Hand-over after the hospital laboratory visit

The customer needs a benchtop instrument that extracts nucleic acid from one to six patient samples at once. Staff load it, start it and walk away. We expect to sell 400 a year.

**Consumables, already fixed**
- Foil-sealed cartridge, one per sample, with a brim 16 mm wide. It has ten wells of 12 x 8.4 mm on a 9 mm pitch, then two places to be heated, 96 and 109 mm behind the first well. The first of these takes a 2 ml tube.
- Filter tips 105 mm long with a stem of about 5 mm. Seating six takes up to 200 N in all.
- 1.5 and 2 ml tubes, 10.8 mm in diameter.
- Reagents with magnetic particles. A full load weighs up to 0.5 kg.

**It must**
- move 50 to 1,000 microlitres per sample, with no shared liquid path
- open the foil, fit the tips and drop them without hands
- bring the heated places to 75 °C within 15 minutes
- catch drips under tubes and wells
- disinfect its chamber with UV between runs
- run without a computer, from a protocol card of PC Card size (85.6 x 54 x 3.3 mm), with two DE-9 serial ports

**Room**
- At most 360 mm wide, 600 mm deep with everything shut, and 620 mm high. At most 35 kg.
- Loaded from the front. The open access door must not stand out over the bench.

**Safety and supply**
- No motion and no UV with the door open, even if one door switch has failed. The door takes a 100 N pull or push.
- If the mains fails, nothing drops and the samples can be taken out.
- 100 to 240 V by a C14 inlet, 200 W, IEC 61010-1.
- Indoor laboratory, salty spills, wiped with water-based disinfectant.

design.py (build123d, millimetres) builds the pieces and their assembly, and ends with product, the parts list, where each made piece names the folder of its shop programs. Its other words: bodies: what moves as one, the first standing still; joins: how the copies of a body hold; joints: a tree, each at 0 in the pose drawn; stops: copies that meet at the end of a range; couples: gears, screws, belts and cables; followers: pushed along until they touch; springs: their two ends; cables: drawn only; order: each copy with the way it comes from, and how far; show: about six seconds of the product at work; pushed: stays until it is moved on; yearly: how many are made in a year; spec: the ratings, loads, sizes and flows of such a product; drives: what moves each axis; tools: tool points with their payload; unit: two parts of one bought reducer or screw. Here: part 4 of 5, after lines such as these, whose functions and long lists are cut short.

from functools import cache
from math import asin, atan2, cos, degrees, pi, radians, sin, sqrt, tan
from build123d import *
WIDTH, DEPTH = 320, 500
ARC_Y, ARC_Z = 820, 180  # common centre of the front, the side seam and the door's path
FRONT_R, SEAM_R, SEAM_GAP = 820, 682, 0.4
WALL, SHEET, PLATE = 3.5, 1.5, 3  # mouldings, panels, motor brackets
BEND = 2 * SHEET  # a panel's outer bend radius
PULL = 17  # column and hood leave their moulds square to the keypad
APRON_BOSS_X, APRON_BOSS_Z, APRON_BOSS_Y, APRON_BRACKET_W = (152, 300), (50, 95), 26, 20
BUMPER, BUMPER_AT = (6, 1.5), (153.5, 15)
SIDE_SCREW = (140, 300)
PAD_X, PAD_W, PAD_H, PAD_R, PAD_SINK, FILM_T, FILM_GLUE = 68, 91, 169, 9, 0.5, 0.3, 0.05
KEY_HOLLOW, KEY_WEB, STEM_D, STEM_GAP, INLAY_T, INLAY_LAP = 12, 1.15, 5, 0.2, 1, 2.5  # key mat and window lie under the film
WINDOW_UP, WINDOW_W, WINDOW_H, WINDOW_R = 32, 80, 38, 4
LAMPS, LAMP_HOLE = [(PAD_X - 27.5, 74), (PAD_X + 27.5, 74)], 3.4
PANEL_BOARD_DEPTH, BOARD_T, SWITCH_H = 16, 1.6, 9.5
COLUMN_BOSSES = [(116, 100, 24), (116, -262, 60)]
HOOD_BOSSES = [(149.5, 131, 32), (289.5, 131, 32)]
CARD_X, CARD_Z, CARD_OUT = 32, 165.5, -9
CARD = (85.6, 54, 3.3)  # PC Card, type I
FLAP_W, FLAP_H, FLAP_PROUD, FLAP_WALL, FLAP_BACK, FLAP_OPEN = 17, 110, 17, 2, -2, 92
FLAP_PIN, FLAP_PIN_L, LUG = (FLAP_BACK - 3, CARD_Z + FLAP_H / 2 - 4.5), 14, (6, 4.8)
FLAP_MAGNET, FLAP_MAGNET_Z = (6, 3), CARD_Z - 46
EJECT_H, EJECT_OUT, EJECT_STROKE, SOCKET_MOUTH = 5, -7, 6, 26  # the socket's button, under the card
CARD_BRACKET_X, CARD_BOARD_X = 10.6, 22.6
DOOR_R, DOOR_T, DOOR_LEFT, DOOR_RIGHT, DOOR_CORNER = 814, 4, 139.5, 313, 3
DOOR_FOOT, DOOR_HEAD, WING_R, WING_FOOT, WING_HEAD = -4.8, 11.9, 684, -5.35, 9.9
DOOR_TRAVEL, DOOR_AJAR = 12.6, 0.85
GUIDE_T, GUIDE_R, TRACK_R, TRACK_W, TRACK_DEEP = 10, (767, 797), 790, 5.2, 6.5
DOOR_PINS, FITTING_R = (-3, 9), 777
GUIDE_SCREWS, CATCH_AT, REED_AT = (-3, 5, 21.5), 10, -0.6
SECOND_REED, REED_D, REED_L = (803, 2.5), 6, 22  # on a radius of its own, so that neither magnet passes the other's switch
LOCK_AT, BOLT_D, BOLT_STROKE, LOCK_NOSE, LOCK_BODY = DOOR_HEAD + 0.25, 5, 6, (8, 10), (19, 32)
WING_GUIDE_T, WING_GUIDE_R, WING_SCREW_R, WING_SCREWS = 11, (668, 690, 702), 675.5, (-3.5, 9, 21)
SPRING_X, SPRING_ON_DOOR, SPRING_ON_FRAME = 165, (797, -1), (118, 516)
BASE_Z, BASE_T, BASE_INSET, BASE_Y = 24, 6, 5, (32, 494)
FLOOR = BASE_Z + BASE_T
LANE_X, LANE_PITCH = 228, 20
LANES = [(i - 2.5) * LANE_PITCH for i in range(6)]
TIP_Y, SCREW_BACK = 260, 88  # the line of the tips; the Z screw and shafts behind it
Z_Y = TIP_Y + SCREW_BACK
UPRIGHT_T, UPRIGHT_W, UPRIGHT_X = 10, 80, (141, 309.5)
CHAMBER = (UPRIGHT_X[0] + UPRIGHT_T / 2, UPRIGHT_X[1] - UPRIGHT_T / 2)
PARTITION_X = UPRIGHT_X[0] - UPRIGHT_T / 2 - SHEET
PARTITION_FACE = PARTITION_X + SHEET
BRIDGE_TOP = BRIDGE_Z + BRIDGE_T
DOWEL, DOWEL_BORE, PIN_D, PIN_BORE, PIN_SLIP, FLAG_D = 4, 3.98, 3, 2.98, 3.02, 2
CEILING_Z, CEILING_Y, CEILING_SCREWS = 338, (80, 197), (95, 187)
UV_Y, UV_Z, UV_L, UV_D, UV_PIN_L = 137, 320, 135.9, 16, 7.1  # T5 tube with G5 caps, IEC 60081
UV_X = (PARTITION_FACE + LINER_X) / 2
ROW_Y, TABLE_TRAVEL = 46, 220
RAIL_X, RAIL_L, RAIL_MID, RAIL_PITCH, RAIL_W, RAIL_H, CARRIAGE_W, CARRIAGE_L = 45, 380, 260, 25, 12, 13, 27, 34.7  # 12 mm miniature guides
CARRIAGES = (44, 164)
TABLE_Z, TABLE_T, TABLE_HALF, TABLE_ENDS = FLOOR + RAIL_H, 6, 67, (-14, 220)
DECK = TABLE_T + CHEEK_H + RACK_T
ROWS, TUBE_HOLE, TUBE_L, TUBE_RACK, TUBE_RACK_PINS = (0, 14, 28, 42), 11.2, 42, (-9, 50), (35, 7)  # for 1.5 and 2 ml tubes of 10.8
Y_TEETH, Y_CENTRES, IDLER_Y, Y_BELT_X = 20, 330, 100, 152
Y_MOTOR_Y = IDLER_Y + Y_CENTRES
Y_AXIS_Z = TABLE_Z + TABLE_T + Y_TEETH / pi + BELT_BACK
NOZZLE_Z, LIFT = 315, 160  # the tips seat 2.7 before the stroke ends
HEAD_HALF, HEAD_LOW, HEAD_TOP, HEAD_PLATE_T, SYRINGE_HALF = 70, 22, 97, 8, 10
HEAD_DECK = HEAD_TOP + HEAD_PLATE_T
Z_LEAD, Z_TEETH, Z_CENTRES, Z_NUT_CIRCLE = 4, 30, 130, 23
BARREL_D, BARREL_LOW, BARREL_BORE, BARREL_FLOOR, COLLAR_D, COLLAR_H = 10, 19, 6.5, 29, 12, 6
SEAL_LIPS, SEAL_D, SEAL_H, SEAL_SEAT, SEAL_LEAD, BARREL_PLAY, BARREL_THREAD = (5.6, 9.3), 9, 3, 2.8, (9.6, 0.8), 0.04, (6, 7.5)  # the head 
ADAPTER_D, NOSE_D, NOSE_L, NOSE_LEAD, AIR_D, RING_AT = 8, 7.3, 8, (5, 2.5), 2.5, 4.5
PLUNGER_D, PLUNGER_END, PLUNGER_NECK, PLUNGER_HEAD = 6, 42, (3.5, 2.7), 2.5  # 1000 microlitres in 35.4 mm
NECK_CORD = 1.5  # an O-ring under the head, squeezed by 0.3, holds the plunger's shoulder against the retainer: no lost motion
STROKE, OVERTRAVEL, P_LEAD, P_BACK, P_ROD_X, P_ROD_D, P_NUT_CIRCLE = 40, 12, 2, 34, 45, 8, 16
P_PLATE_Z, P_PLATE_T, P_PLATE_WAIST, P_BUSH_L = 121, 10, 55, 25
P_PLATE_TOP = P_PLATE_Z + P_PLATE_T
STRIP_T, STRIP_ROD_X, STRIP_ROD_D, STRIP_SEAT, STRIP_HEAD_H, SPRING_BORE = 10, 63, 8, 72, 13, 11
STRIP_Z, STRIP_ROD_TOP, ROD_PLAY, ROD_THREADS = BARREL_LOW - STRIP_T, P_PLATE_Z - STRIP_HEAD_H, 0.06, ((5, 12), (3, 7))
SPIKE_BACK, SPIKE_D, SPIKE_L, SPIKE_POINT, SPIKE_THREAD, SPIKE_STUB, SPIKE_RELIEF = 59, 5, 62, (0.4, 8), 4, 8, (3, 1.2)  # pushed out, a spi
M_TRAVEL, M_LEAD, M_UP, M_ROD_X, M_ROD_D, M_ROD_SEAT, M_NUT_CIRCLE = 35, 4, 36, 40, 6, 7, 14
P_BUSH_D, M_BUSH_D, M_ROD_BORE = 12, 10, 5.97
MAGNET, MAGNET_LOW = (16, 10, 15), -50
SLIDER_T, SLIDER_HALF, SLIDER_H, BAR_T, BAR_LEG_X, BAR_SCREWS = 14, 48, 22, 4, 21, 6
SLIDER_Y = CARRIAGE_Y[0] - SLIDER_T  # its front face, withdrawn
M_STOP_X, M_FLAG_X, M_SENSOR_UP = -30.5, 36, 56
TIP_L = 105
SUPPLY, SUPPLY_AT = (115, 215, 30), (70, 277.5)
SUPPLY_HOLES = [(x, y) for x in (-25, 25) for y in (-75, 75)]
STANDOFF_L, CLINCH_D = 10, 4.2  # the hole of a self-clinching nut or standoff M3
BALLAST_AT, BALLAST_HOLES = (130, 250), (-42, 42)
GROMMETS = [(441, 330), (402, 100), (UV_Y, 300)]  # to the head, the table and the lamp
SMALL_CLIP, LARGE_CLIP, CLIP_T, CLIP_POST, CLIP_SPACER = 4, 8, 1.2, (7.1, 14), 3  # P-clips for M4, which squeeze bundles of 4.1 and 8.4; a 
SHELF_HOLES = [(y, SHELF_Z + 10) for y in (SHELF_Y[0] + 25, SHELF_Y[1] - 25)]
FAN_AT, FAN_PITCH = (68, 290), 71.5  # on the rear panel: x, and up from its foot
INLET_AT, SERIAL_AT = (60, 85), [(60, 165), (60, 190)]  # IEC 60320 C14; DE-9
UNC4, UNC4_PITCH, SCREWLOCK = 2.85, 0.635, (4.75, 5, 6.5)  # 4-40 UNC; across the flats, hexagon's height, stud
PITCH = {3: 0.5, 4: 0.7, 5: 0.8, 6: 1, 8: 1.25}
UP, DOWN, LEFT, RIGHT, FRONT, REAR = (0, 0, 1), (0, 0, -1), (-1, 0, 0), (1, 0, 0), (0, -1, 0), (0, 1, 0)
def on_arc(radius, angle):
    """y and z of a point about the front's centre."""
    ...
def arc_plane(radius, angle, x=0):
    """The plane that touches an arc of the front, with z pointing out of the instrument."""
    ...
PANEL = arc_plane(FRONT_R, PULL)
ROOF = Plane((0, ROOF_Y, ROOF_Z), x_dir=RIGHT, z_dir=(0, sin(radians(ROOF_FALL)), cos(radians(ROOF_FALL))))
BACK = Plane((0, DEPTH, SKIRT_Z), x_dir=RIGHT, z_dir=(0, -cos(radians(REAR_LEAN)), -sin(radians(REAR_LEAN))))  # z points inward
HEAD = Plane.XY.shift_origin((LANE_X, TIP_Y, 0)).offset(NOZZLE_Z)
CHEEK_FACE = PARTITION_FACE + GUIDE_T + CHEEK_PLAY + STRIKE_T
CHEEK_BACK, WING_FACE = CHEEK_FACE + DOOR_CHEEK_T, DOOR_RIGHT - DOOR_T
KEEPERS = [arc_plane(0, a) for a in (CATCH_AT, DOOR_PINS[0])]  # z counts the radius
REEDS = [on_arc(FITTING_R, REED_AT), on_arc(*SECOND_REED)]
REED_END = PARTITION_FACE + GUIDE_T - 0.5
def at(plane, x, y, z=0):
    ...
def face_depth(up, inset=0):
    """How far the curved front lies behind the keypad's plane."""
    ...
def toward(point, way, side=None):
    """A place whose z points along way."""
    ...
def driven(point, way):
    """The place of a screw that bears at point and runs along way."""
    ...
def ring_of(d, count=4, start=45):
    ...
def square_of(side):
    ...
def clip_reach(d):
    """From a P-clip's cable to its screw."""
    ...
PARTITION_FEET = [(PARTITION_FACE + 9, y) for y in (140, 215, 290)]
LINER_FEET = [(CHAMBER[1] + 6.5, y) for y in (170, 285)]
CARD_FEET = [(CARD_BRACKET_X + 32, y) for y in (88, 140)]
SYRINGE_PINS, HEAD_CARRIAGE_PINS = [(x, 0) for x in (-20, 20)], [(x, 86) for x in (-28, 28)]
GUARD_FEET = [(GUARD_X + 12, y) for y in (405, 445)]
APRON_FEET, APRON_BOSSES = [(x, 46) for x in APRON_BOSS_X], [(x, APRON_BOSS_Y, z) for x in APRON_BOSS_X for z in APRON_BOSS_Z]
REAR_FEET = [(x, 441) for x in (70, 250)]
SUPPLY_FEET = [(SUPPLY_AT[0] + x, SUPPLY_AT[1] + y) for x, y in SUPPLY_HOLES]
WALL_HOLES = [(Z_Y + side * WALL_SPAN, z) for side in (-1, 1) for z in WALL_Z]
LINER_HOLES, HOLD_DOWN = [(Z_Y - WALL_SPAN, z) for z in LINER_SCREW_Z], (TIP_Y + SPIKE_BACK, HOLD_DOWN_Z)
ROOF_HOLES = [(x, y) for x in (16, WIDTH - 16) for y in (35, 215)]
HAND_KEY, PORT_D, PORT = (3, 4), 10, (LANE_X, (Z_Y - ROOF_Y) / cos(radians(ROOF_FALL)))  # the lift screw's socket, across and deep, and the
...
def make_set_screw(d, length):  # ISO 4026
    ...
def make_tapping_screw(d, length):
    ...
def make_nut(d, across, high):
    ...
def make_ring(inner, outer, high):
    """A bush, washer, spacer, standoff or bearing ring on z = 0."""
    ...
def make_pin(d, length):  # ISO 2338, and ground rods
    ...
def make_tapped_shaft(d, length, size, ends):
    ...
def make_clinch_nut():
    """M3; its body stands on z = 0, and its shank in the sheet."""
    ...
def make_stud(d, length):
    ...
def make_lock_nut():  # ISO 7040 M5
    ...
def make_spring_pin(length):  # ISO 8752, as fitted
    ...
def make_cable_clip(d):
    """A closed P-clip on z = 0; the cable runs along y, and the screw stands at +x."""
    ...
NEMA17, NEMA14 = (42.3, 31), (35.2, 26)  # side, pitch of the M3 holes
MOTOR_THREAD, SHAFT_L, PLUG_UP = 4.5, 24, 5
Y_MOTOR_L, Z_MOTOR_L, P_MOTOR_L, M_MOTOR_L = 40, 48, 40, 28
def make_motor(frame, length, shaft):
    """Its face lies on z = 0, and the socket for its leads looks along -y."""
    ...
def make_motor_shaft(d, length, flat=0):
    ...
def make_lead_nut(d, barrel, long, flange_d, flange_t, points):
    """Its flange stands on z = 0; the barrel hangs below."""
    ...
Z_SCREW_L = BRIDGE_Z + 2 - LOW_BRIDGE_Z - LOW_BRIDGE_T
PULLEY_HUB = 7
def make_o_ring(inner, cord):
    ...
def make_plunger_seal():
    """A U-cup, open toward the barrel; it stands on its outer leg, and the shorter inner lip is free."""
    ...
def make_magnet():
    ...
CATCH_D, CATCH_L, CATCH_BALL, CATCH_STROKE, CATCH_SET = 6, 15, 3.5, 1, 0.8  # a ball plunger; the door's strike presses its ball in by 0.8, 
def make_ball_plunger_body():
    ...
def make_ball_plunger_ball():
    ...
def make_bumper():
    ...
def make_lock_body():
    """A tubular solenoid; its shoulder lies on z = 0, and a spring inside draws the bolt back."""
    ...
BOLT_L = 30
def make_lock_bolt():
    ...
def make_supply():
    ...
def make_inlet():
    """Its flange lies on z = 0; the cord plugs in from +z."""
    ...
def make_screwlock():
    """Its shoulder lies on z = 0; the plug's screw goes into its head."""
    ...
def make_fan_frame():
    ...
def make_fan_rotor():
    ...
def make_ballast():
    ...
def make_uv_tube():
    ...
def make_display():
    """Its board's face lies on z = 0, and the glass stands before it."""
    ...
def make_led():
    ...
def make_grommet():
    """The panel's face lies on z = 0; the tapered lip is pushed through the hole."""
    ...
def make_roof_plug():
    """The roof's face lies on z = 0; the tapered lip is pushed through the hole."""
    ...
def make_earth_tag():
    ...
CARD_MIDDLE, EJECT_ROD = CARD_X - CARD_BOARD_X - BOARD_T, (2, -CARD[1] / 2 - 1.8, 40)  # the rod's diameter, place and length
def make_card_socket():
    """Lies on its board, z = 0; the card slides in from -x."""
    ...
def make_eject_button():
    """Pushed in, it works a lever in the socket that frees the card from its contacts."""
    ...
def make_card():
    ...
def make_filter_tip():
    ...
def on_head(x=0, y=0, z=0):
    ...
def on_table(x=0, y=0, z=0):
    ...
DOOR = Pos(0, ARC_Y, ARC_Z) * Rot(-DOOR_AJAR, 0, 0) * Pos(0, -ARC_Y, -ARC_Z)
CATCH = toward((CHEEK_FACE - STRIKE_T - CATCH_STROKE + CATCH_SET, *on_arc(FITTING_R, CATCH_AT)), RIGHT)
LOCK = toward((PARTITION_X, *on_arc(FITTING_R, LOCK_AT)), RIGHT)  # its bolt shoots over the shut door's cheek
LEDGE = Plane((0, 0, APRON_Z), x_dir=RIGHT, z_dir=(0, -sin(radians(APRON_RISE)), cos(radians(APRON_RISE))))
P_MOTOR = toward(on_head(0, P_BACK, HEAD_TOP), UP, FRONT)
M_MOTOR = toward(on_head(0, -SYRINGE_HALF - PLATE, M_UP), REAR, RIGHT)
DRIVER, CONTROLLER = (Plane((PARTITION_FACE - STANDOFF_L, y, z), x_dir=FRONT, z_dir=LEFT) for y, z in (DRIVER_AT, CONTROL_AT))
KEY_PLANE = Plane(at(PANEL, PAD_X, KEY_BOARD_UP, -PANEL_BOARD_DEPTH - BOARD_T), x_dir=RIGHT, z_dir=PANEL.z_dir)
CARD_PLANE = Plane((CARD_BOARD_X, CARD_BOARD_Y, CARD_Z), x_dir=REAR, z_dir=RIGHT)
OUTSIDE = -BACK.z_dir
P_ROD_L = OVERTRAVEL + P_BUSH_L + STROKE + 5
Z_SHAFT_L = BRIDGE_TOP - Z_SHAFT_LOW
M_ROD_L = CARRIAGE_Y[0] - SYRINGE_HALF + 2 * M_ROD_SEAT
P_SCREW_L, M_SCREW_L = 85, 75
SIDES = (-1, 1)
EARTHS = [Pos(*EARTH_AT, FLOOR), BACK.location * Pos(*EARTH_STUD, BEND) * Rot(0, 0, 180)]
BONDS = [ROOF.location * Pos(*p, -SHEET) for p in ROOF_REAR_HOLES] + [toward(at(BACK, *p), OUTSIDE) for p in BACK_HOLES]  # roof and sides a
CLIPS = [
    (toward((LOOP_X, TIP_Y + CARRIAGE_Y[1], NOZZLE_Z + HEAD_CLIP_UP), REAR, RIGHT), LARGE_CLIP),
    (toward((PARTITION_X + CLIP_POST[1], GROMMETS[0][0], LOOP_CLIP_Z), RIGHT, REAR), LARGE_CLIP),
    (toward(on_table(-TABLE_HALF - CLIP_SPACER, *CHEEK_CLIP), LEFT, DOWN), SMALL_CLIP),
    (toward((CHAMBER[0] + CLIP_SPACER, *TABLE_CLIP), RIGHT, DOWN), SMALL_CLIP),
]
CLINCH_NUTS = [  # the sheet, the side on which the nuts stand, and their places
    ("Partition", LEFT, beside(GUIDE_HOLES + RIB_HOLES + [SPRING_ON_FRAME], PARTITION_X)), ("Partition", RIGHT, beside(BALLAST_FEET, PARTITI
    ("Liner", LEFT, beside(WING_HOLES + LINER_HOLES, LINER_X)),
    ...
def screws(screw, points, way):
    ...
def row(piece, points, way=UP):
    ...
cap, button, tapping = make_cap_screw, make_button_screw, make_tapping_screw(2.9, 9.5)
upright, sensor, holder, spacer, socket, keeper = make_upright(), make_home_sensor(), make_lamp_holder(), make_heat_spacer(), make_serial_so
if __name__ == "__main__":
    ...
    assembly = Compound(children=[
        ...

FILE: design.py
        *screws(cap(4, 12), [on_head(*p, HEAD_DECK - 4.2) for p in SYRINGE_HOLES + HEAD_PLATE_HOLES], DOWN),  # Head plate screw
        *row(make_pin(PIN_D, 12), [on_head(*p, HEAD_TOP - 6) for p in SYRINGE_PINS + HEAD_CARRIAGE_PINS]),  # Head pin
        *row(make_barrel(), [on_head(x) for x in LANES]),  # Syringe barrel
        *row(make_plunger_seal(), [on_head(x, 0, HEAD_TOP - (SEAL_SEAT + SEAL_H) / 2) for x in LANES]),  # Plunger seal
        *row(make_tip_adapter(), [on_head(x) for x in LANES]),  # Tip adapter
        *row(make_o_ring(RING_GROOVE[0], RING_CORD), [on_head(x, 0, RING_AT) for x in LANES]),  # Adapter O-ring
        *row(make_filter_tip(), [on_head(x) for x in LANES]),  # Filter tip
        # plungers
        P_MOTOR * make_motor(NEMA17, P_MOTOR_L, 8),  # Plunger motor-1
        P_MOTOR * make_motor_shaft(8, P_SCREW_L),  # Plunger lead screw-1
        *[P_MOTOR * Pos(x, y, HEAD_PLATE_T - 3.5) * cap(3, 8) for x, y in square_of(NEMA17[1])],  # Plunger motor screw
        *row(make_tapped_shaft(P_ROD_D, P_ROD_L, 4, 2), [on_head(side * P_ROD_X, P_BACK, HEAD_DECK - 5) for side in SIDES]),  # Plunger guide rod
        *screws(cap(4, 10), [on_head(side * P_ROD_X, P_BACK, HEAD_TOP) for side in SIDES], UP),  # Guide rod screw, thread lock
        *row(make_ring(4.3, 12, 1), [on_head(side * P_ROD_X, P_BACK, HEAD_DECK - 5 + P_ROD_L) for side in SIDES]),  # Stop washer
        *screws(button(4, 10), [on_head(side * P_ROD_X, P_BACK, HEAD_DECK - 4 + P_ROD_L) for side in SIDES], DOWN),  # Stop screw, thread lock
        Pos(on_head(z=P_PLATE_Z)) * make_plunger_plate(),  # Plunger plate-1
        *row(make_ring(P_ROD_D + 0.04, P_BUSH_D + 0.03, P_BUSH_L), [on_head(side * P_ROD_X, P_BACK, HEAD_DECK + OVERTRAVEL) for side in SIDES]),  # Plunger bush
        Pos(on_head(0, P_BACK, P_PLATE_TOP)) * make_lead_nut(8, 10.2, 10, 22, 3.5, ring_of(P_NUT_CIRCLE)),  # Plunger nut-1
        *screws(cap(3, 10), [on_head(x, P_BACK + y, P_PLATE_TOP + 3.5) for x, y in ring_of(P_NUT_CIRCLE)], DOWN),  # Plunger nut screw
        *row(make_plunger(), [on_head(x) for x in LANES]),  # Plunger
        *row(make_o_ring(PLUNGER_NECK[0], NECK_CORD), [on_head(x, 0, P_PLATE_TOP + (SHEET + PLUNGER_NECK[1]) / 2) for x in LANES]),  # Plunger O-ring
        Pos(on_head(z=P_PLATE_TOP)) * make_plunger_retainer(),  # Plunger retainer-1
        *screws(button(3, 8), [on_head(*p, P_PLATE_TOP + SHEET) for p in RETAINER_HOLES], DOWN),  # Retainer screw
        Pos(on_head(z=P_PLATE_TOP)) * make_plunger_vane(),  # Plunger vane-1
        *screws(button(3, 8), [on_head(*p, P_PLATE_TOP + SHEET) for p in VANE_HOLES], DOWN),  # Vane screw
        HEAD.location * make_sensor_bracket(),  # Sensor bracket-1
        *screws(button(3, 8), [on_head(*p, HEAD_DECK + SHEET) for p in P_BRACKET_HOLES], DOWN),  # Sensor bracket screw
        # stripper and piercer
        Pos(on_head(z=STRIP_Z)) * make_stripper_plate(),  # Stripper plate-1
        *row(make_stripper_rod(), [on_head(side * STRIP_ROD_X) for side in SIDES]),  # Stripper rod
        *row(make_stripper_spring(), [on_head(side * STRIP_ROD_X, 0, STRIP_SEAT) for side in SIDES]),  # Stripper spring
        *row(make_ring(3.2, 10, STRIP_HEAD_H - 3), [on_head(side * STRIP_ROD_X, 0, STRIP_ROD_TOP) for side in SIDES]),  # Spring cap
        *screws(cap(3, 16), [on_head(side * STRIP_ROD_X, 0, P_PLATE_Z - 3) for side in SIDES], DOWN),  # Push screw
        *screws(make_sunk_screw(5, 20), [on_head(side * STRIP_ROD_X, 0, STRIP_Z) for side in SIDES], UP),  # Stripper screw, thread lock
        *row(make_spike(), [on_head(x, SPIKE_BACK, STRIP_Z) for x in LANES]),  # Piercing spike
        # magnet
        toward(on_head(0, -SYRINGE_HALF, M_UP), FRONT, RIGHT) * make_m_motor_plate(),  # Magnet motor plate-1
        M_MOTOR * make_motor(NEMA14, M_MOTOR_L, 5),  # Magnet motor-1
        M_MOTOR * make_motor_shaft(5, M_SCREW_L),  # Magnet lead screw-1
        *[M_MOTOR * Pos(x, y, PLATE) * make_sunk_screw(3, 6) for x, y in square_of(NEMA14[1])],  # Magnet motor screw
        *screws(cap(3, 8), [on_head(side * M_ROD_X, -SYRINGE_HALF - PLATE, M_UP) for side in SIDES], REAR),  # Magnet plate screw
        *row(make_pin(M_ROD_D, M_ROD_L), [on_head(side * M_ROD_X, SYRINGE_HALF - M_ROD_SEAT, M_UP) for side in SIDES], REAR),  # Magnet guide rod
        HEAD.location * make_magnet_slider(),  # Magnet slider-1
        *row(make_ring(M_ROD_D + 0.04, M_BUSH_D + 0.03, SLIDER_T - 2), [on_head(side * M_ROD_X, SLIDER_Y + 1, M_UP) for side in SIDES], REAR),  # Magnet bush
        toward(on_head(0, SLIDER_Y, M_UP), FRONT, RIGHT) * make_lead_nut(5, 8, 9, 19, 3, ring_of(M_NUT_CIRCLE, 2, 0)),  # Magnet nut-1
        *screws(cap(3, 8), [on_head(x, SLIDER_Y - 3, M_UP + z) for x, z in ring_of(M_NUT_CIRCLE, 2, 0)], REAR),  # Magnet nut screw
        HEAD.location * make_magnet_bar(),  # Magnet bar-1
        *screws(button(3, 10), [on_head(x, SLIDER_Y - BAR_T, z) for x, z in BAR_HOLES], REAR),  # Magnet bar screw
        *row(make_magnet(), [on_head(x, SLIDER_Y - BAR_T, MAGNET_LOW) for x in LANES]),  # Magnet
        driven(on_head(M_STOP_X, SYRINGE_HALF + M_TRAVEL + 20, M_UP + BAR_SCREWS), FRONT) * make_set_screw(4, 20),  # Magnet stop screw, thread lock-1
        Pos(on_head(M_FLAG_X, SLIDER_Y + SLIDER_T / 2, M_UP + SLIDER_H / 2 - 3.5)) * make_spring_pin(16),  # Magnet flag-1
        # chamber and electrics
        Location() * make_partition(),  # Partition-1
        Location() * make_liner(),  # Liner-1
        *[toward(point, way) * make_clinch_nut() for _, way, points in CLINCH_NUTS for point in points],  # Clinch nut
        Location() * make_mains_guard(),  # Mains guard-1
        *screws(button(3, 6), level(PARTITION_FEET + LINER_FEET + GUARD_FEET + CARD_FEET + REAR_FEET, FLOOR + SHEET), DOWN),  # Flange screw
        *screws(button(3, 8), beside(WALL_HOLES, PARTITION_X), RIGHT),  # Partition screw
        *screws(cap(3, 10), beside(LINER_HOLES, CHAMBER[1] + UPRIGHT_T - 4), LEFT),  # Liner screw
        Location() * make_lamp_reflector(),  # Lamp reflector-1
        *[driven((x, *p), way) * button(3, 6) for x, way in ((PARTITION_X, RIGHT), (CHAMBER[1], LEFT)) for p in CEILING_HOLES],  # Reflector screw
        *[Pos(x, UV_Y, CEILING_Z) * Rot(0, 0, turn) * holder for x, turn in zip(UV_HOLDERS, (0, 180))],  # Lamp holder
        *screws(tapping, [(x, UV_Y + y, CEILING_Z + SHEET) for x in UV_HOLDERS for y in (-6, 6)], DOWN),  # Lamp holder screw
        toward((UV_X, UV_Y, UV_Z), RIGHT, REAR) * make_uv_tube(),  # UV lamp-1
        toward((PARTITION_X, *BALLAST_AT), LEFT, FRONT) * make_ballast(),  # Lamp ballast-1
        *screws(button(3, 6), beside(BALLAST_FEET, PARTITION_X - 1.5), RIGHT),  # Ballast screw
        *row(make_grommet(), beside(GROMMETS, PARTITION_FACE), RIGHT),  # Grommet
        Location() * make_cable_shelf(),  # Cable shelf-1
        *screws(button(3, 6), beside(SHELF_HOLES, PARTITION_X), RIGHT),  # Shelf screw
        toward((PARTITION_X, *LOOP_POST), RIGHT) * make_ring(4, *CLIP_POST),  # Clip standoff-1
        *[place * make_cable_clip(d) for place, d in CLIPS[:2]],  # Head cable clip
        *[place * make_cable_clip(d) for place, d in CLIPS[2:]],  # Table cable clip
        *[place * Pos(clip_reach(d), 0, -CLIP_SPACER) * make_ring(4.3, 8, CLIP_SPACER) for place, d in CLIPS[2:]],  # Clip spacer
        *[place * Pos(clip_reach(d), 0, 2 * CLIP_T) * button(4, 8) for place, d in CLIPS[:2]],  # Head clip screw
        *[place * Pos(clip_reach(d), 0, 2 * CLIP_T) * button(4, 10) for place, d in CLIPS[2:]],  # Table clip screw
        Pos(*SUPPLY_AT, FLOOR) * make_supply(),  # Power supply-1
        *screws(cap(4, 10), level(SUPPLY_FEET, BASE_Z), UP),  # Supply screw
        *[place * make_ring(5.3, 10, 0.6) for place in EARTHS],  # Toothed lock washer
        *[place * Pos(0, 0, 0.6) * make_earth_tag() for place in EARTHS],  # Earth tag
        EARTHS[0] * Pos(0, 0, 1.4) * cap(5, 8),  # Earth screw-1
        EARTHS[1] * Pos(0, 0, -SHEET) * make_stud(5, 12),  # Earth stud-1
        EARTHS[1] * Pos(0, 0, 1.4) * make_lock_nut(),  # Earth nut-1
        *row(make_ring(3, CLINCH_D, STANDOFF_L), beside(BOARD_POSTS, PARTITION_FACE), LEFT),  # Board standoff
        DRIVER.location * make_driver_board(),  # Driver board-1
        CONTROLLER.location * make_controller_board(),  # Controller board-1
        *screws(button(3, 6), beside(BOARD_POSTS, PARTITION_FACE - STANDOFF_L - BOARD_T), RIGHT),  # Board screw
        Location() * make_card_bracket(),  # Card bracket-1
        *row(make_ring(3, CLINCH_D, CARD_BOARD_X - CARD_BRACKET_X), beside(CARD_POSTS, CARD_BRACKET_X), RIGHT),  # Card standoff
        toward((CARD_BRACKET_X + SHEET, *SIDE_SCREW), LEFT) * make_ring(3, CLINCH_D, 8),  # Column standoff-1
        CARD_PLANE.location * make_card_board(),  # Card board-1
        CARD_PLANE.offset(BOARD_T).location * make_card_socket(),  # Card socket-1
        CARD_PLANE.offset(BOARD_T).location * make_eject_button(),  # Eject button-1
        *screws(button(3, 6), beside(CARD_POSTS, CARD_BOARD_X + BOARD_T), LEFT),  # Card board screw
        Pos(CARD_X, CARD_OUT, CARD_Z) * make_card(),  # Protocol card-1
        # door
        DOOR * make_door_pane(),  # Door pane-1
        DOOR * make_door_wing(),  # Door wing-1
        DOOR * make_door_cheek(),  # Door cheek-1
        DOOR * make_door_strike(),  # Door strike-1
        DOOR * make_door_runner(),  # Door runner-1
        DOOR * arc_plane(DOOR_R - DOOR_T, DOOR_FOOT).location * make_door_sill(),  # Door sill-1
        DOOR * GRIP.location * make_door_grip(),  # Door grip-1
        *[DOOR * toward((CHEEK_BACK, *on_arc(TRACK_R, a)), LEFT) * make_pin(5, 12) for a in DOOR_PINS],  # Door pin
        *[DOOR * toward((CHEEK_FACE, *p), RIGHT) * make_pin(6, 3) for p in REEDS],  # Door magnet
        driven((CHEEK_FACE + 25, DOOR_HOOK.Y, DOOR_HOOK.Z), LEFT) * cap(3, 25),  # Door spring screw-1
        Location() * make_door_guide(),  # Door guide-1
        *screws(cap(3, 10), beside(GUIDE_HOLES, PARTITION_FACE + GUIDE_T - 4), LEFT),  # Door guide screw
        *[place.location * keeper for place in KEEPERS],  # Door keeper
        *screws(cap(3, 12), beside(KEEPER_HOLES, PARTITION_X), RIGHT),  # Keeper screw
        Location() * make_wing_guide(),  # Wing guide-1
        *screws(cap(3, 10), beside(WING_HOLES, CHAMBER[1] + WING_GUIDE_T - 4), LEFT),  # Wing guide screw
        CATCH * make_ball_plunger_body(),  # Door catch-1
        CATCH * Pos(0, 0, -CATCH_SET) * make_ball_plunger_ball(),  # Door catch ball-1
        LOCK * make_lock_body(),  # Door lock-1
        LOCK * Pos(0, 0, LOCK_NOSE[1] + 1 - BOLT_L) * make_lock_bolt(),  # Door lock bolt-1
        *row(make_pin(REED_D, REED_L), beside(REEDS, REED_END), LEFT),  # Door switch
        *row(make_nut(6, 10, 3), beside([on_arc(FITTING_R, a) for a in (CATCH_AT, REED_AT)], PARTITION_X), LEFT),  # Setting nut
        *[toward((x, *REEDS[1]), way, REAR) * Rot(0, 0, 30) * make_nut(6, 10, 3) for x, way in ((PARTITION_X, LEFT), (PARTITION_FACE, RIGHT))],  # Setting nut
        driven((PARTITION_X + 37, *SPRING_ON_FRAME), LEFT) * cap(3, 40),  # Frame spring screw-1
        *row(make_nut(3, 5.5, 2.4), [(PARTITION_FACE, *SPRING_ON_FRAME), (CHEEK_BACK, DOOR_HOOK.Y, DOOR_HOOK.Z)], RIGHT),  # Spring screw nut
        toward(DOOR_HOOK + SPRING_WAY * 1.5, SPRING_WAY) * make_door_spring(),  # Door spring-1
        # covers
        Location() * make_apron(),  # Apron-1
        *row(make_apron_bracket(), [(x, 0, FLOOR) for x in APRON_BOSS_X]),  # Apron bracket
        *screws(tapping, [(x, y + PLATE, z) for x, y, z in APRON_BOSSES], FRONT),  # Apron screw
        *screws(cap(5, 8), level(APRON_FEET, FLOOR + PLATE), DOWN),  # Apron foot screw
        LEDGE.location * Pos(*BUMPER_AT) * make_bumper(),  # Door bumper-1
        Location() * make_hood(),  # Hood-1
        *screws(button(3, 6), beside(RIB_HOLES, PARTITION_X - 1.5), RIGHT),  # Hood screw
        driven((WIDTH - SHEET - 0.4, *TAB_HOLE), LEFT) * make_set_screw(4, 12),  # Hood set screw-1
        Location() * make_column_cover(),  # Column cover-1
        *screws(tapping, [at(PANEL, x, up, -depth - SHEET) for x, up, depth in COLUMN_BOSSES + HOOD_BOSSES], PANEL.z_dir),  # Cover screw
        driven((side_x(*SIDE_SCREW) - 0.05, *SIDE_SCREW), RIGHT) * make_sunk_screw(3, 10),  # Column side screw-1
        PANEL.location * make_keypad(),  # Keypad-1
        PANEL.location * make_key_mat(),  # Key mat-1
        arc_plane(FRONT_R - PAD_SINK - INLAY_T, PULL + degrees(asin(WINDOW_UP / FRONT_R)), PAD_X).location * make_display_window(),  # Display window-1
        *row(make_led(), [at(PANEL, x, up, -face_depth(up, WALL) - 1.2) for x, up in LAMPS], PANEL.z_dir),  # Indicator lamp
        PANEL.location * Pos(PAD_X, WINDOW_UP, -PANEL_BOARD_DEPTH) * make_display(),  # Display-1
        KEY_PLANE.location * make_keypad_board(),  # Keypad board-1
        *screws(tapping, [at(PANEL, x, up, -PANEL_BOARD_DEPTH - BOARD_T) for x, up in PANEL_POSTS], PANEL.z_dir),  # Panel screw
        Location() * make_card_bezel(),  # Card bezel-1
        Location() * make_card_flap(),  # Card flap-1
        toward((CARD_X - FLAP_PIN_L / 2, *FLAP_PIN), RIGHT) * make_pin(2, FLAP_PIN_L),  # Flap pin-1
        *[toward((CARD_X, FLAP_BACK + y, FLAP_MAGNET_Z), way) * make_pin(*FLAP_MAGNET) for y, way in ((-0.1, REAR), (-0.4, FRONT))],  # Flap magnet
        Location() * make_rear_panel(),  # Rear panel-1
        toward(at(BACK, *INLET_AT, SHEET), OUTSIDE, LEFT) * make_inlet(),  # Mains inlet-1

        *screws(button(3, 8), [at(BACK, *p, SHEET - 3) for p in INLET_HOLES], BACK.z_dir),  # Inlet screw
        *[toward(at(BACK, *p, SHEET), OUTSIDE, LEFT) * socket for p in SERIAL_AT],  # Serial socket
        *[toward(at(BACK, *p, SHEET - 1), OUTSIDE, LEFT) * make_screwlock() for p in SOCKET_HOLES],  # Socket screwlock
        *[BACK.location * Pos(*p, BEND) * Rot(0, 0, 90) * make_nut(UNC4, SCREWLOCK[0], 1.6) for p in SOCKET_HOLES],  # Socket nut
        BACK.location * Pos(*FAN_AT, BEND) * make_fan_frame(),  # Fan frame-1
        BACK.location * Pos(*FAN_AT, BEND) * make_fan_rotor(),  # Fan rotor-1
        *screws(make_tapping_screw(4.8, 13), [at(BACK, FAN_AT[0] + x, FAN_AT[1] + y, SHEET) for x, y in square_of(FAN_PITCH)], BACK.z_dir),  # Fan screw
        ROOF.location * make_roof(),  # Roof-1
        ROOF.location * Pos(*PORT, -SHEET) * make_roof_plug(),  # Roof plug-1
        *screws(make_sunk_screw(3, 6), [at(ROOF, *p) for p in ROOF_HOLES], -ROOF.z_dir),  # Roof screw
        Location() * make_left_panel(),  # Left panel-1
        Location() * make_right_panel(),  # Right panel-1
        *[place * make_ring(3.2, 6, 0.4) for place in BONDS],  # Toothed panel washer
        *[place * Pos(0, 0, 0.4) * button(3, 6) for place in BONDS],  # Rear screw
    ])


# ---- The product
SILVER, DOOR_BLUE = "#98989c paint", "#1a1448 plastic"
ALUMINIUM, STEEL, STAINLESS, TURNED_STAINLESS, ACETAL = "aluminium 6061-T6", "steel DC01", "stainless steel 304", "stainless steel 303", "acetal (POM)"


def made(material, finish, *names, **more):
    return {name: {"folder": name.lower().replace(" ", "_"), "material": material, "finish": finish, **more} for name in names}


def standard(size, *names):
    return {name: {"bought": size} for name in names}


def unit(title, material, finish, grams, *threads, **more):
    return {"bought": title, "material": material, "finish": finish, "grams": grams, **({"threads": list(threads)} if threads else {}), **more}


def thread(d, start, end, male=False, pitch=None):
    return {"male": male, "d": d, "pitch": pitch or PITCH[d], "from": start, "to": end}


def motor_threads(frame):
    return [thread(3, (x, y, 0), (x, y, -MOTOR_THREAD)) for x, y in square_of(frame[1])]


def copies(name, *numbers):
    """copies("Pin", 3) are the first three; copies("Pin", 4, 6) the fourth to the sixth."""
    first, last = numbers if len(numbers) > 1 else (1, *numbers)
    return [f"{name}-{k}" for k in range(first, last + 1)]


def one(*names):
    return [f"{name}-1" for name in names]


def clinched(*sheets):
    """The self-clinching nuts of those sheets, row by row: the sheet, the side that they come from, and the copies."""
    rows, count = [], 0
    for sheet, way, points in CLINCH_NUTS:
        rows += [(sheet, way, copies("Clinch nut", count + 1, count + len(points)))] * (sheet in sheets or not sheets)
        count += len(points)
    return rows


def with_nuts(sheet):
    return [put(f"{sheet}-1"), *[put(nuts, way, 5) for _, way, nuts in clinched(sheet)]]


def put(names, way=None, travel=30):
    """A step of assembly: the copies come from that side."""
    names = [names] if isinstance(names, str) else names
    return {"put": names, "from": tuple(way), "travel": travel} if way is not None else {"put": names}


def group(name, steps, way, travel):
    return [{"group": name, "steps": steps}, put(f"@{name}", way, travel)]


def joined(how, firsts, seconds):
    seconds = [seconds] * len(firsts) if isinstance(seconds, str) else seconds
    return [[a, b, how] for a, b in zip(firsts, seconds)]


def slide(name, on, moves, point, axis, span, **more):
    return {"name": name, "type": "slide", "on": on, "moves": moves, "at": point, "axis": axis, "range": span, **more}


def hinge(name, on, point, axis, **more):
    return {"name": name, "type": "hinge", "on": on, "moves": name, "at": point, "axis": axis, **more}


def table_for(place, behind=0):
    """The table's travel that brings that row or well under the tips, or under what lies behind them."""
    return TIP_Y + behind - ROW_Y - place


def lift_for(depth):
    """The head's travel that takes the tips' ends so far below the racks' top."""
    return TABLE_Z + DECK - depth + TIP_L - NOSE_L - NOZZLE_Z


Y_MOTOR_NAME = "NEMA stepper motor 17, 42 x 40, D shaft 5, 0.42 N m, 1.7 A"
Z_MOTOR_NAME = "NEMA stepper motor 17, 42 x 48, D shaft 5, 0.55 N m, 2 A"
P_MOTOR_NAME = "lead screw stepper motor 17 x 40, Tr8 x 2, 85 long, 0.42 N m, with preloaded nut"
M_MOTOR_NAME = "lead screw stepper motor 14 x 28, Tr5 x 4, 75 long, 0.12 N m"
Z_SCREW_NAME = "lead screw and flanged nut Tr10 x 4 (P2), ends machined, hexagon socket 3 in the upper"
RAIL_NAME = "profile rail and carriage miniature 12, standard, 380 long, 2.84 kN"
IDLER_NAME, FAN_NAME = "idler pulley GT2, 20 teeth, on two ball bearings, bore 5", "fan 80 x 25, 24 V 2 W"
CATCH_NAME = "ball plunger M6 x 15, socket, steel, 7 to 14 N"
LOCK_NAME = "tubular push solenoid 19 x 32 with return spring, M8 nose, bolt 5, stroke 6, 24 V 3 W continuous"
SOCKET_NAME = "PC Card socket with guide frame and ejector"
HUB_THREAD = lambda shaft: thread(3, (shaft / 2, 0, PULLEY_HUB / 2), (8, 0, PULLEY_HUB / 2))

PIECES = {
    **made("ABS V0", SILVER, "Column cover", "Hood", "Apron"),
    **made(STEEL, SILVER, "Left panel", "Right panel", "Roof", "Rear panel"),
    **made(STEEL, "zinc steel", "Partition", "Card bracket", "Cable shelf", "Mains guard", "Apron bracket", "Table motor bracket", "Idler bracket", "Lift motor plate", "Magnet motor plate", "Sensor bracket", "Plunger retainer"),
    **made("mild steel S235", "nickel", "Magnet bar"),
    **made(STAINLESS, "stainless steel", "Liner", "Lamp reflector", "Drip tray", "Tray handle", "Door strike"),
    **made("acrylic", DOOR_BLUE, "Door pane", "Door wing", "Door cheek", "Door sill", "Door runner"),
    **made("acrylic", "#0c0a28 plastic", "Door grip"),
    **made("acrylic", "#0e0c14 plastic", "Display window"),
    **made("PET", "#cfcdca plastic", "Keypad"),
    **made("rubber EPDM", "#cfcdca rubber", "Key mat"),
    **made("PA12", "#141414 plastic", "Card flap", "Card bezel"),
    **made(ACETAL, "black plastic", "Door guide", "Wing guide", "Door keeper", "Bush spacer"),
    **made("phenolic laminate", "brown plastic", "Heat spacer"),
    **made(ALUMINIUM, "aluminium", "Base plate", "Upright", "Lower bridge", "Top bridge", "Table plate", "Table cheek", "Belt clamp", "Tube rack", "Cartridge rack", "Heating block"),
    **made(ALUMINIUM, "aluminium", "Head carriage", "Syringe block", "Head plate", "Plunger plate", "Stripper plate", "Magnet slider"),
    **made(TURNED_STAINLESS, "stainless steel", "Syringe barrel", "Tip adapter", "Plunger", "Stripper rod", "Piercing spike"),
    **made(STAINLESS, "stainless steel", "Stripper spring", "Door spring"),
    **made("FR4", "green", "Driver board", "Controller board", "Keypad board", "Card board"),
    **made(STEEL, "zinc steel", "Plunger vane"),
    **made(TURNED_STAINLESS, "stainless steel", "Tube rack leg", "Tube rack knob"),
    **standard("ISO4762 M3x6", "Table motor screw", "Lift motor screw", "Carriage screw"),
    **standard("ISO4762 M3x8", "Rail screw", "Buffer screw", "Bracket screw", "Motor plate screw", "Plunger motor screw", "Magnet plate screw", "Magnet nut screw"),
    **standard("ISO4762 M3x10", "Clamp screw", "Lift nut screw", "Plunger nut screw", "Door guide screw", "Wing guide screw", "Liner screw"),
    **standard("ISO4762 M3x12", "Cheek screw", "Keeper screw"),
    **standard("ISO4762 M3x16", "Push screw"),
    **standard("ISO4762 M3x25", "Door spring screw"),
    **standard("ISO4762 M3x40", "Frame spring screw"),
    **standard("ISO4762 M4x10", "Guide rod screw, thread lock", "Supply screw"),
    **standard("ISO4762 M4x12", "Head plate screw"),
    **standard("ISO4762 M5x8", "Earth screw", "Apron foot screw"),
    **standard("ISO4762 M5x12", "Foot screw", "Lower bridge screw"),
    **standard("ISO4762 M5x16", "Upright screw"),
    **standard("ISO4762 M5x25", "Top bridge screw"),
    **standard("ISO7380 M3x6", "Flange screw", "Hood screw", "Reflector screw", "Ballast screw", "Board screw", "Card board screw", "Shelf screw", "Rear screw"),
    **standard("ISO7380 M3x8", "Sensor screw", "Retainer screw", "Vane screw", "Sensor bracket screw", "Partition screw", "Inlet screw"),
    **standard("ISO7380 M3x10", "Magnet bar screw"),
    **standard("ISO7380 M4x8", "Head clip screw"),
    **standard("ISO7380 M4x10", "Table clip screw", "Stop screw, thread lock"),
    "Block screw": {"bought": "ISO7380 M4x16", "material": STAINLESS, "finish": "stainless steel"},  # they carry little heat off the block
    **standard("ISO7380 M5x30", "Idler screw"),
    **standard("ISO10642 M3x6", "Magnet motor screw", "Roof screw"),
    **standard("ISO10642 M3x10", "Column side screw"),
    "Rack screw, thread lock": {"bought": "ISO10642 M3x12", "material": STAINLESS, "finish": "stainless steel"},
    "Cartridge rack foot": {"bought": "ISO2338 5x45", "material": STAINLESS, "finish": "stainless steel"},
    **standard("ISO10642 M5x16", "Shaft screw"),
    **standard("ISO10642 M5x20", "Stripper screw, thread lock"),
    **standard("ISO4026 M3x5", "Pulley set screw, thread lock"),
    **standard("ISO4026 M3x4", "Heater set screw"),
    **standard("ISO4026 M4x12", "Hood set screw"),
    **standard("ISO4026 M4x20", "Magnet stop screw, thread lock"),
    **standard("TAPPING 2.9x9.5", "Cover screw", "Apron screw", "Panel screw", "Lamp holder screw"),
    **standard("TAPPING 4.8x13", "Fan screw"),
    **standard("ISO4032 M3", "Spring screw nut"),
    **standard("ISO7040 M5", "Idler nut", "Earth nut"),
    **standard("ISO4035 M6", "Setting nut"),
    **standard("CLINCH M3", "Clinch nut"),
    **standard("STUD M5x12", "Earth stud"),
    **standard("STANDOFF M4x14", "Clip standoff"),
    **standard("ISO4035 M8x1", "Bearing nut, thread lock"),
    **{f"{axis} flag": unit(f"slotted spring pin ISO 8752 2 x {length}", "spring steel", "blackened steel", 0.2) for axis, length in (("Head", 12), ("Table", 14), ("Magnet", 16))},
    **standard("ISO2338 2x14", "Flap pin"),
    **standard("ISO2338 3x8", "Base pin"),
    **standard("ISO2338 3x10", "Carriage pin"),
    **standard("ISO2338 3x12", "Rack pin", "Table pin", "Head pin"),
    **standard("ISO2338 4x16", "Frame dowel"),
    **standard("ISO2338 4x28", "Hold-down pin"),
    **standard("ISO2338 5x12", "Door pin"),
    **standard("STANDOFF M3x8", "Column standoff"),
    **standard("STANDOFF M3x10", "Board standoff"),
    **standard("STANDOFF M3x12", "Card standoff"),
    **standard("BEARING 608", "Top bearing inner ring", "Top bearing outer ring"),
    **standard("BEARING 626", "Foot bearing inner ring", "Foot bearing outer ring"),
    **standard("MAGNET 6x3", "Door magnet", "Flap magnet"),
    "Adapter O-ring": {"bought": "ORING 4.8x1.5", "material": "rubber FKM"},
    "Plunger O-ring": {"bought": "ORING 3.5x1.5", "material": "rubber FKM"},
    "Indicator lamp": {"bought": "LED 3", "finish": "#3c3a40 plastic"},
    "Foot": unit("rubber foot 28 x 24 on a steel hub, for M5", "rubber", "#e4d8b8 rubber", 18),
    "Table buffer": unit("rubber buffer 10 x 9 with steel washer, for M3", "rubber", "black rubber", 1),
    "Door bumper": unit("self-adhesive polyurethane bumper 6 x 1.5", "TPU", "#e8e8e6 plastic", 0.05),
    "Stop collar": unit("polyurethane stop collar 12 x 20 x 6", "TPU", "orange plastic", 1.5),
    "Table rail": unit(RAIL_NAME, "bearing steel", "ground steel", 247),
    "Rail carriage": unit(RAIL_NAME, "bearing steel", "ground steel", 34, *[thread(3, (x, y, RAIL_H), (x, y, RAIL_H - 3.5)) for x in (-10, 10) for y in (-7.5, 7.5)]),
    "Table motor": unit(Y_MOTOR_NAME, "laminated steel", "black paint", 276, *motor_threads(NEMA17)),
    "Table motor shaft": unit(Y_MOTOR_NAME, TURNED_STAINLESS, "ground steel", 4),
    "Lift motor": unit(Z_MOTOR_NAME, "laminated steel", "black paint", 360, *motor_threads(NEMA17)),
    "Lift motor shaft": unit(Z_MOTOR_NAME, TURNED_STAINLESS, "ground steel", 4),
    "Plunger motor": unit(P_MOTOR_NAME, "laminated steel", "black paint", 276, *motor_threads(NEMA17)),
    "Plunger lead screw": unit(P_MOTOR_NAME, STAINLESS, "rolled steel", 30, thread(8, (0, 0, 3), (0, 0, P_SCREW_L), True, P_LEAD)),
    "Plunger nut": unit(P_MOTOR_NAME, "brass", "brass", 14, thread(8, (0, 0, -10), (0, 0, 3.5), False, P_LEAD)),
    "Magnet motor": unit(M_MOTOR_NAME, "laminated steel", "black paint", 130, *motor_threads(NEMA14)),
    "Magnet lead screw": unit(M_MOTOR_NAME, STAINLESS, "rolled steel", 11, thread(5, (0, 0, 3), (0, 0, M_SCREW_L), True, M_LEAD)),
    "Magnet nut": unit(M_MOTOR_NAME, "brass", "brass", 8, thread(5, (0, 0, -9), (0, 0, 3), False, M_LEAD)),
    "Lift screw": unit(Z_SCREW_NAME, STAINLESS, "rolled steel", 140, thread(10, (0, 0, 0.5 - Z_SCREW_L), (0, 0, 0), True, Z_LEAD), thread(8, (0, 0, 14), (0, 0, 19), True, 1)),
    "Lift nut": unit(Z_SCREW_NAME, "bronze", "bronze", 42, thread(10, (0, 0, -16), (0, 0, 5), False, Z_LEAD)),
    "Table pulley": unit("timing pulley GT2, 20 teeth, 6 mm belt, bore 5", "aluminium 6061", "aluminium", 6, HUB_THREAD(5)),
    "Lift pulley": unit("timing pulley GT2, 30 teeth, 6 mm belt, bore 5", "aluminium 6061", "aluminium", 10, HUB_THREAD(5)),
    "Screw pulley": unit("timing pulley GT2, 30 teeth, 6 mm belt, bore 6", "aluminium 6061", "aluminium", 10, HUB_THREAD(6)),
    "Idler hub": unit(IDLER_NAME, "bearing steel", "ground steel", 3),
    "Idler wheel": unit(IDLER_NAME, "aluminium 6061", "aluminium", 3),
    "Idler spacer": unit("aluminium spacer 5.3 x 10 x 8", "aluminium 6061", "aluminium", 1.2),
    "Spring cap": unit("aluminium spacer 3.2 x 10 x 10", "aluminium 6061", "aluminium", 1.9),
    "Clip spacer": unit("aluminium spacer 4.3 x 8 x 3", "aluminium 6061", "aluminium", 0.3),
    "Table belt": unit("timing belt GT2, 2 mm pitch, 6 wide, endless, 700 long", "rubber", "black rubber", 5, flexible=True),
    "Lift belt": unit("timing belt GT2, 2 mm pitch, 6 wide, endless, 320 long", "rubber", "black rubber", 2.4, flexible=True),
    "Lift shaft": unit(f"hardened ground shaft 12 h6 x {Z_SHAFT_L}, one end tapped M5", "hardened shaft steel", "ground steel", 241, thread(5, (0, 0, 0), (0, 0, 12.5))),
    "Plunger guide rod": unit(f"hardened ground shaft 8 h6 x {P_ROD_L}, both ends tapped M4", "hardened shaft steel", "ground steel", 30, thread(4, (0, 0, 0), (0, 0, 10)), thread(4, (0, 0, P_ROD_L), (0, 0, P_ROD_L - 10))),
    "Magnet guide rod": unit(f"hardened ground shaft 6 h6 x {M_ROD_L}", "hardened shaft steel", "ground steel", 15),
    "Ball bush": unit("linear ball bush 12 x 21 x 30, standard, 410 N", "bearing steel", "ground steel", 32),
    "Plunger bush": unit("sintered bush 8 x 12 x 25", "sintered bronze", "bronze", 11),
    "Magnet bush": unit("sintered bush 6 x 10 x 12", "sintered bronze", "bronze", 4),
    "Bearing shim": unit("shim ring 8 x 12 x 0.5", "steel", "bright steel", 0.3),
    "Seat shim": unit("shim ring DIN 988 16 x 22, chosen from 0.1 to 0.3", "steel", "bright steel", 0.3),
    "Toothed lock washer": unit("toothed lock washer DIN 6798 A 5.3", "spring steel", "zinc steel", 0.3),
    "Toothed panel washer": unit("toothed lock washer DIN 6798 A 3.2", "spring steel", "zinc steel", 0.05),
    "Head cable clip": unit("nylon P-clip 8 mm, 10 wide, M4, black", "PA6", "black plastic", 0.75, flexible=True),
    "Table cable clip": unit("nylon P-clip 4 mm, 10 wide, M4, black", "PA6", "black plastic", 0.55, flexible=True),
    "Stop washer": unit("large washer ISO 7093 M4", "steel", "zinc steel", 0.8),
    "Plunger seal": unit("rod lip seal, FKM U-cup 6 x 9 x 3", "rubber FKM", "black rubber", 0.2),
    "Magnet": unit("neodymium block magnet N48, 16 x 15 x 10, nickel plated", "neodymium", "nickel", 18),
    "Door catch": unit(CATCH_NAME, "mild steel", "blackened steel", 2.53, thread(CATCH_D, (0, 0, -CATCH_L), (0, 0, 0), True)),
    "Door catch ball": unit(CATCH_NAME, "hardened steel", "hardened steel", 0.175),
    "Door lock": unit(LOCK_NAME, "mild steel", "zinc steel", 55, thread(LOCK_NOSE[0], (0, 0, 0), (0, 0, LOCK_NOSE[1]), True)),
    "Door lock bolt": unit(LOCK_NAME, "mild steel", "nickel", 4.6),
    "Door switch": unit("reed safety switch in an M6 barrel, 24 V 0.5 A", "PA6", "black plastic", 3, thread(REED_D, (0, 0, 0), (0, 0, REED_L), True)),
    "Home sensor": unit("slotted optical home switch, 3 mm gap, 5 V", "PC", "black plastic", 2),
    "Heater": unit("cartridge heater 6 x 110, 24 V 60 W", STAINLESS, "stainless steel", 18),
    "Thermistor": unit("NTC thermistor probe 10k, 4 x 15", STAINLESS, "stainless steel", 1),
    "Thermal fuse": unit("thermal fuse 121 C 10 A, sleeved, 4 x 14", "brass", "tin", 1),
    "UV lamp": unit("UV-C lamp tube T5, G5, 254 nm, 4 W", "glass", "#dfe6ff glass", 17),
    "Lamp holder": unit("lamp holder G5", "PBT-GF30 V0", "white plastic", 5),
    "Lamp ballast": unit("electronic lamp ballast 24 V DC, 4 W", "PC", "white plastic", 60),
    "Power supply": unit("switch-mode power supply in a metal case, 100-240 V AC to 24 V DC, 200 W, 8.8 A", "aluminium", "aluminium", 660, *[thread(4, (x, y, 0), (x, y, 5)) for x, y in SUPPLY_HOLES]),
    "Mains inlet": unit("IEC appliance inlet with switch and fuse, C14, 10 A, screwed", "PA6", "black plastic", 30),
    "Serial socket": unit("D-sub socket DE-9, panel mount", "steel", "nickel", 7),
    "Socket screwlock": unit("D-sub female screwlock 4-40 UNC, hexagon 4.75 x 5, stud 6.5", "steel", "nickel", 0.8, thread(UNC4, (0, 0, -SCREWLOCK[2]), (0, 0, 0), True, UNC4_PITCH)),
    "Socket nut": unit("small pattern hexagon nut 4-40 UNC", "steel", "nickel", 0.2, thread(UNC4, (0, 0, 0), (0, 0, 1.6), False, UNC4_PITCH)),
    "Earth tag": unit("ring terminal M5, 1.5 mm2", "copper", "tin", 1),
    "Fan frame": unit(FAN_NAME, "PBT-GF30", "black plastic", 55),
    "Fan rotor": unit(FAN_NAME, "PBT-GF30", "black plastic", 25),
    "Grommet": unit("push-in rubber grommet for a 20 mm hole, 20 x 15, 1.5 mm panel", "rubber", "black rubber", 1.9, flexible=True),
    "Roof plug": unit("push-in rubber plug for a 10 mm hole, 1.5 mm panel", "rubber", "black rubber", 0.6, flexible=True),
    "Display": unit("vacuum fluorescent display module, 4 x 20 characters, 5 V 1.5 W", "glass", "#20302c glass", 75),
    "Card socket": unit(SOCKET_NAME, "PBT-GF30", "black plastic", 12),
    "Eject button": unit(SOCKET_NAME, "PBT-GF30", "black plastic", 0.9),
    "Protocol card": unit("protocol memory card, PC Card type I", "stainless steel", "white plastic", 28),
    "Filter tip": unit("filter tip 1000 microlitres", "PP", "#f2f2f0 plastic", 1.4),
    "Tip holder": unit("tip holder", "PP", "#e8e8e6 plastic", 2, prop=True),
    "Elution tube": unit("elution tube 1.5 ml", "PP", "#e8e8e6 plastic", 1, prop=True),
    "Sample tube": unit("sample tube 2 ml", "PP", "#e8e8e6 plastic", 1.3, prop=True),
    "Heated tube": unit("sample tube 2 ml", "PP", "#e8e8e6 plastic", 1.3, prop=True),
    "Reagent cartridge": unit("prefilled reagent cartridge, ten wells of 1.6 ml", "PP", "#e8e8e6 plastic", 16, prop=True),
}
PIECES["Syringe barrel"]["threads"] = [thread(6, (0, 0, BARREL_LOW), (0, 0, BARREL_LOW + 7.5))]
PIECES["Tip adapter"]["threads"] = [thread(6, (0, 0, BARREL_LOW + RELIEF), (0, 0, BARREL_LOW + ADAPTER_THREAD), True)]
PIECES["Piercing spike"]["threads"] = [thread(4, (0, 0, 1.2), (0, 0, SPIKE_STUB), True)]
PIECES["Stripper plate"]["threads"] = [thread(4, (x, SPIKE_BACK, 0), (x, SPIKE_BACK, STRIP_T)) for x in LANES]

CONSUMABLES = copies("Elution tube", 6) + copies("Tip holder", 6) + copies("Sample tube", 6)
BODIES = {
    "frame": one("Base plate"),
    "table": one("Table plate", "Table flag", "Belt clamp", "Heating block", "Heater", "Heater set screw", "Thermistor", "Thermal fuse", "Drip tray", "Tray handle", "Tube rack", "Cartridge rack", "Table cable clip", "Clip spacer", "Table clip screw")
    + copies("Table pin", 6) + copies("Carriage pin", 2) + copies("Rail carriage", 4) + copies("Carriage screw", 16) + copies("Table cheek", 2) + copies("Cheek screw", 6) + copies("Rack pin", 6) + copies("Clamp screw", 2)
    + copies("Tube rack leg", 4) + copies("Tube rack knob", 2) + copies("Rack screw, thread lock", 6) + copies("Cartridge rack foot", 4)
    + copies("Heat spacer", 4) + copies("Block screw", 4) + CONSUMABLES + copies("Reagent cartridge", 6) + copies("Heated tube", 6),
    "table rotor": one("Table motor shaft", "Table pulley", "Pulley set screw, thread lock"),
    "idler": one("Idler wheel"),
    "lift rotor": one("Lift motor shaft", "Lift pulley") + ["Pulley set screw, thread lock-3"],
    "lift screw": one("Lift screw", "Screw pulley", "Bearing nut, thread lock", "Bearing shim", "Foot bearing inner ring") + copies("Top bearing inner ring", 2) + ["Pulley set screw, thread lock-2"],
    "head": one("Head carriage", "Lift nut", "Head flag", "Syringe block", "Head plate", "Plunger motor", "Sensor bracket", "Magnet motor plate", "Magnet motor", "Head cable clip", "Head clip screw")
    + copies("Head pin", 4) + copies("Ball bush", 4) + copies("Bush spacer", 2) + copies("Lift nut screw", 4) + copies("Head plate screw", 7) + copies("Syringe barrel", 6) + copies("Plunger seal", 6)
    + copies("Tip adapter", 6) + copies("Adapter O-ring", 6) + copies("Plunger motor screw", 4) + copies("Plunger guide rod", 2) + copies("Guide rod screw, thread lock", 2) + copies("Stop screw, thread lock", 2) + copies("Stop washer", 2)
    + copies("Sensor bracket screw", 2) + copies("Home sensor", 3, 4) + copies("Sensor screw", 5, 8) + copies("Magnet motor screw", 4) + copies("Magnet plate screw", 2)
    + copies("Magnet guide rod", 2) + copies("Stripper spring", 2) + clinched("Sensor bracket")[0][2],
    "plunger rotor": one("Plunger lead screw"),
    "plungers": one("Plunger plate", "Plunger nut", "Plunger retainer", "Plunger vane") + copies("Vane screw", 2) + copies("Plunger O-ring", 6) + copies("Plunger bush", 2) + copies("Plunger nut screw", 4) + copies("Plunger", 6) + copies("Retainer screw", 3),
    "stripper": one("Stripper plate") + copies("Stripper rod", 2) + copies("Spring cap", 2) + copies("Push screw", 2) + copies("Stripper screw, thread lock", 2) + copies("Piercing spike", 6),
    "magnet rotor": one("Magnet lead screw"),
    "magnet": one("Magnet slider", "Magnet nut", "Magnet bar", "Magnet stop screw, thread lock", "Magnet flag") + copies("Magnet bush", 2) + copies("Magnet nut screw", 2) + copies("Magnet bar screw", 4) + copies("Magnet", 6),
    "door": one("Door pane", "Door wing", "Door cheek", "Door strike", "Door runner", "Door sill", "Door grip", "Door spring screw") + copies("Door magnet", 2) + copies("Door pin", 2) + ["Spring screw nut-2"],
    "catch ball": one("Door catch ball"),
    "lock bolt": one("Door lock bolt"),
    "card flap": ["Card flap-1", "Flap magnet-2"],
    "card": one("Protocol card"),
    "ejector": one("Eject button"),
    **{f"tip {k}": [f"Filter tip-{k}"] for k in range(1, 7)},
}

JOINS = [
    *joined("press", copies("Frame dowel", 6), copies("Upright", 2) * 3),
    *joined("press", copies("Hold-down pin", 2), copies("Upright", 2)),
    *joined("press", copies("Base pin", 6), "Base plate-1"),
    *joined("press", copies("Table pin", 4), ["Table cheek-1"] * 2 + ["Table cheek-2"] * 2),
    *joined("press", copies("Table pin", 5, 6) + copies("Carriage pin", 2), "Table plate-1"),
    *joined("press", copies("Head pin", 4), ["Syringe block-1"] * 2 + ["Head carriage-1"] * 2),
    *joined("press", copies("Rack pin", 6), ["Table cheek-1"] * 2 + ["Table cheek-2"] * 4),
    *joined("press", one("Table flag", "Head flag", "Magnet flag"), one("Table plate", "Head carriage", "Magnet slider")),
    *joined("press", copies("Stop collar", 4), copies("Lift shaft", 2) * 2),
    *joined("press", one("Foot bearing outer ring", "Column standoff", "Clip standoff", "Earth stud"), one("Lower bridge", "Card bracket", "Partition", "Rear panel")),
    *[[nut, f"{sheet}-1", "press"] for sheet, _, nuts in clinched() for nut in nuts],
    *joined("press", copies("Cartridge rack foot", 4), "Cartridge rack-1"),
    *joined("press", copies("Plunger bush", 2), "Plunger plate-1"),
    *joined("press", copies("Magnet bush", 2), "Magnet slider-1"),
    *joined("press", copies("Magnet guide rod", 2), "Syringe block-1"),
    *joined("press", copies("Board standoff", 10), "Partition-1"),
    *joined("press", copies("Card standoff", 4), "Card bracket-1"),
    *joined("glue", ["Flap pin-1", *copies("Flap magnet", 2)], one("Card bezel", "Card bezel", "Card flap")),
    ["Foot bearing inner ring-1", "Lift screw-1", "glue"],  # bearing retainer; the ring finds its place as the top nut is drawn up
    *joined("glue", copies("Magnet", 6), "Magnet bar-1"),
    *joined("glue", one("Thermistor", "Thermal fuse"), "Heating block-1"),
    *joined("glue", one("Door wing", "Door cheek", "Door grip", "Door sill"), "Door pane-1"),
    *joined("glue", one("Door runner", "Door sill"), "Door wing-1"),
    *joined("glue", copies("Door pin", 2) + copies("Door magnet", 2) + one("Door strike", "Door sill"), "Door cheek-1"),
    *joined("glue", one("Keypad", "Key mat", "Display window", "Card bezel") + copies("Indicator lamp", 2), "Column cover-1"),
    *joined("glue", one("Display window", "Key mat"), "Keypad-1"),
    ["Door bumper-1", "Apron-1", "glue"],
    ["Tray handle-1", "Drip tray-1", "weld"],
    ["Card socket-1", "Card board-1", "solder"],
    ["Drip tray-1", "Table plate-1", "rests"],
    *joined("rests", one("Tube rack", "Cartridge rack") * 2, ["Table cheek-1"] * 2 + ["Table cheek-2"] * 2),
    *joined("rests", CONSUMABLES, "Tube rack-1"),
    *joined("snap", copies("Reagent cartridge", 6), "Cartridge rack-1"),
    *joined("rests", copies("Heated tube", 6), copies("Reagent cartridge", 6)),
]

JOINTS = [
    slide("table", "frame", "table", on_table(0, sum(CARRIAGES) / 2), REAR, (0, TABLE_TRAVEL)),
    slide("lift", "frame", "head", on_head(0, SCREW_BACK, HEAD_TOP), UP, (-LIFT, 0), after={"table": table_for(ROWS[1])}),  # the whole stroke reaches the tips' holders
    slide("plungers", "head", "plungers", on_head(0, P_BACK, P_PLATE_Z), UP, (-OVERTRAVEL, STROKE)),
    slide("stripper", "head", "stripper", on_head(0, 0, STRIP_SEAT), UP, (-OVERTRAVEL, 0)),
    slide("magnet", "head", "magnet", on_head(0, SLIDER_Y, M_UP), FRONT, (0, M_TRAVEL)),
    hinge("table rotor", "frame", (Y_BELT_X, Y_MOTOR_Y, Y_AXIS_Z), RIGHT),
    hinge("idler", "frame", (Y_BELT_X, IDLER_Y, Y_AXIS_Z), RIGHT),
    hinge("lift screw", "frame", (LANE_X, Z_Y, BRIDGE_TOP), UP),
    hinge("lift rotor", "frame", (LANE_X - Z_CENTRES, Z_Y, BRIDGE_TOP), UP),
    hinge("plunger rotor", "head", on_head(0, P_BACK, HEAD_TOP), UP),
    hinge("magnet rotor", "head", on_head(0, -SYRINGE_HALF, M_UP), FRONT),
    hinge("door", "frame", (LANE_X, ARC_Y, ARC_Z), LEFT, range=(-DOOR_AJAR, DOOR_TRAVEL - DOOR_AJAR), holds_by=["Door catch ball-1", "Door strike-1"]),  # no pivot: two pins run in a track curved about this point
    slide("catch ball", "frame", "catch ball", tuple(CATCH.position), RIGHT, (CATCH_SET - CATCH_STROKE, CATCH_SET)),
    slide("lock bolt", "frame", "lock bolt", tuple(LOCK.position), RIGHT, (0, BOLT_STROKE), after={"door": -DOOR_AJAR}),
    hinge("card flap", "frame", (CARD_X, *FLAP_PIN), LEFT, range=(0, FLAP_OPEN), holds_by="hand"),  # a hand holds it open, and two magnets shut
    slide("ejector", "frame", "ejector", (CARD_X, SOCKET_MOUTH, CARD_Z + EJECT_ROD[1]), REAR, (0, EJECT_STROKE), after={"card flap": FLAP_OPEN}),
    slide("card", "frame", "card", (CARD_X, SOCKET_MOUTH, CARD_Z), FRONT, (0, CARD[0]), comes_out=True, after={"card flap": FLAP_OPEN}),
    *[slide(f"tip {k + 1}", "head", f"tip {k + 1}", on_head(x), DOWN, (0, OVERTRAVEL), comes_out=True, holds_by=[f"Adapter O-ring-{k + 1}", f"Filter tip-{k + 1}"]) for k, x in enumerate(LANES)],
]

OUT, ABOVE_ROOF, TABLE_CLIP_PARTS = PANEL.z_dir, ROOF.z_dir, ("Clip spacer", "Table cable clip", "Table clip screw")
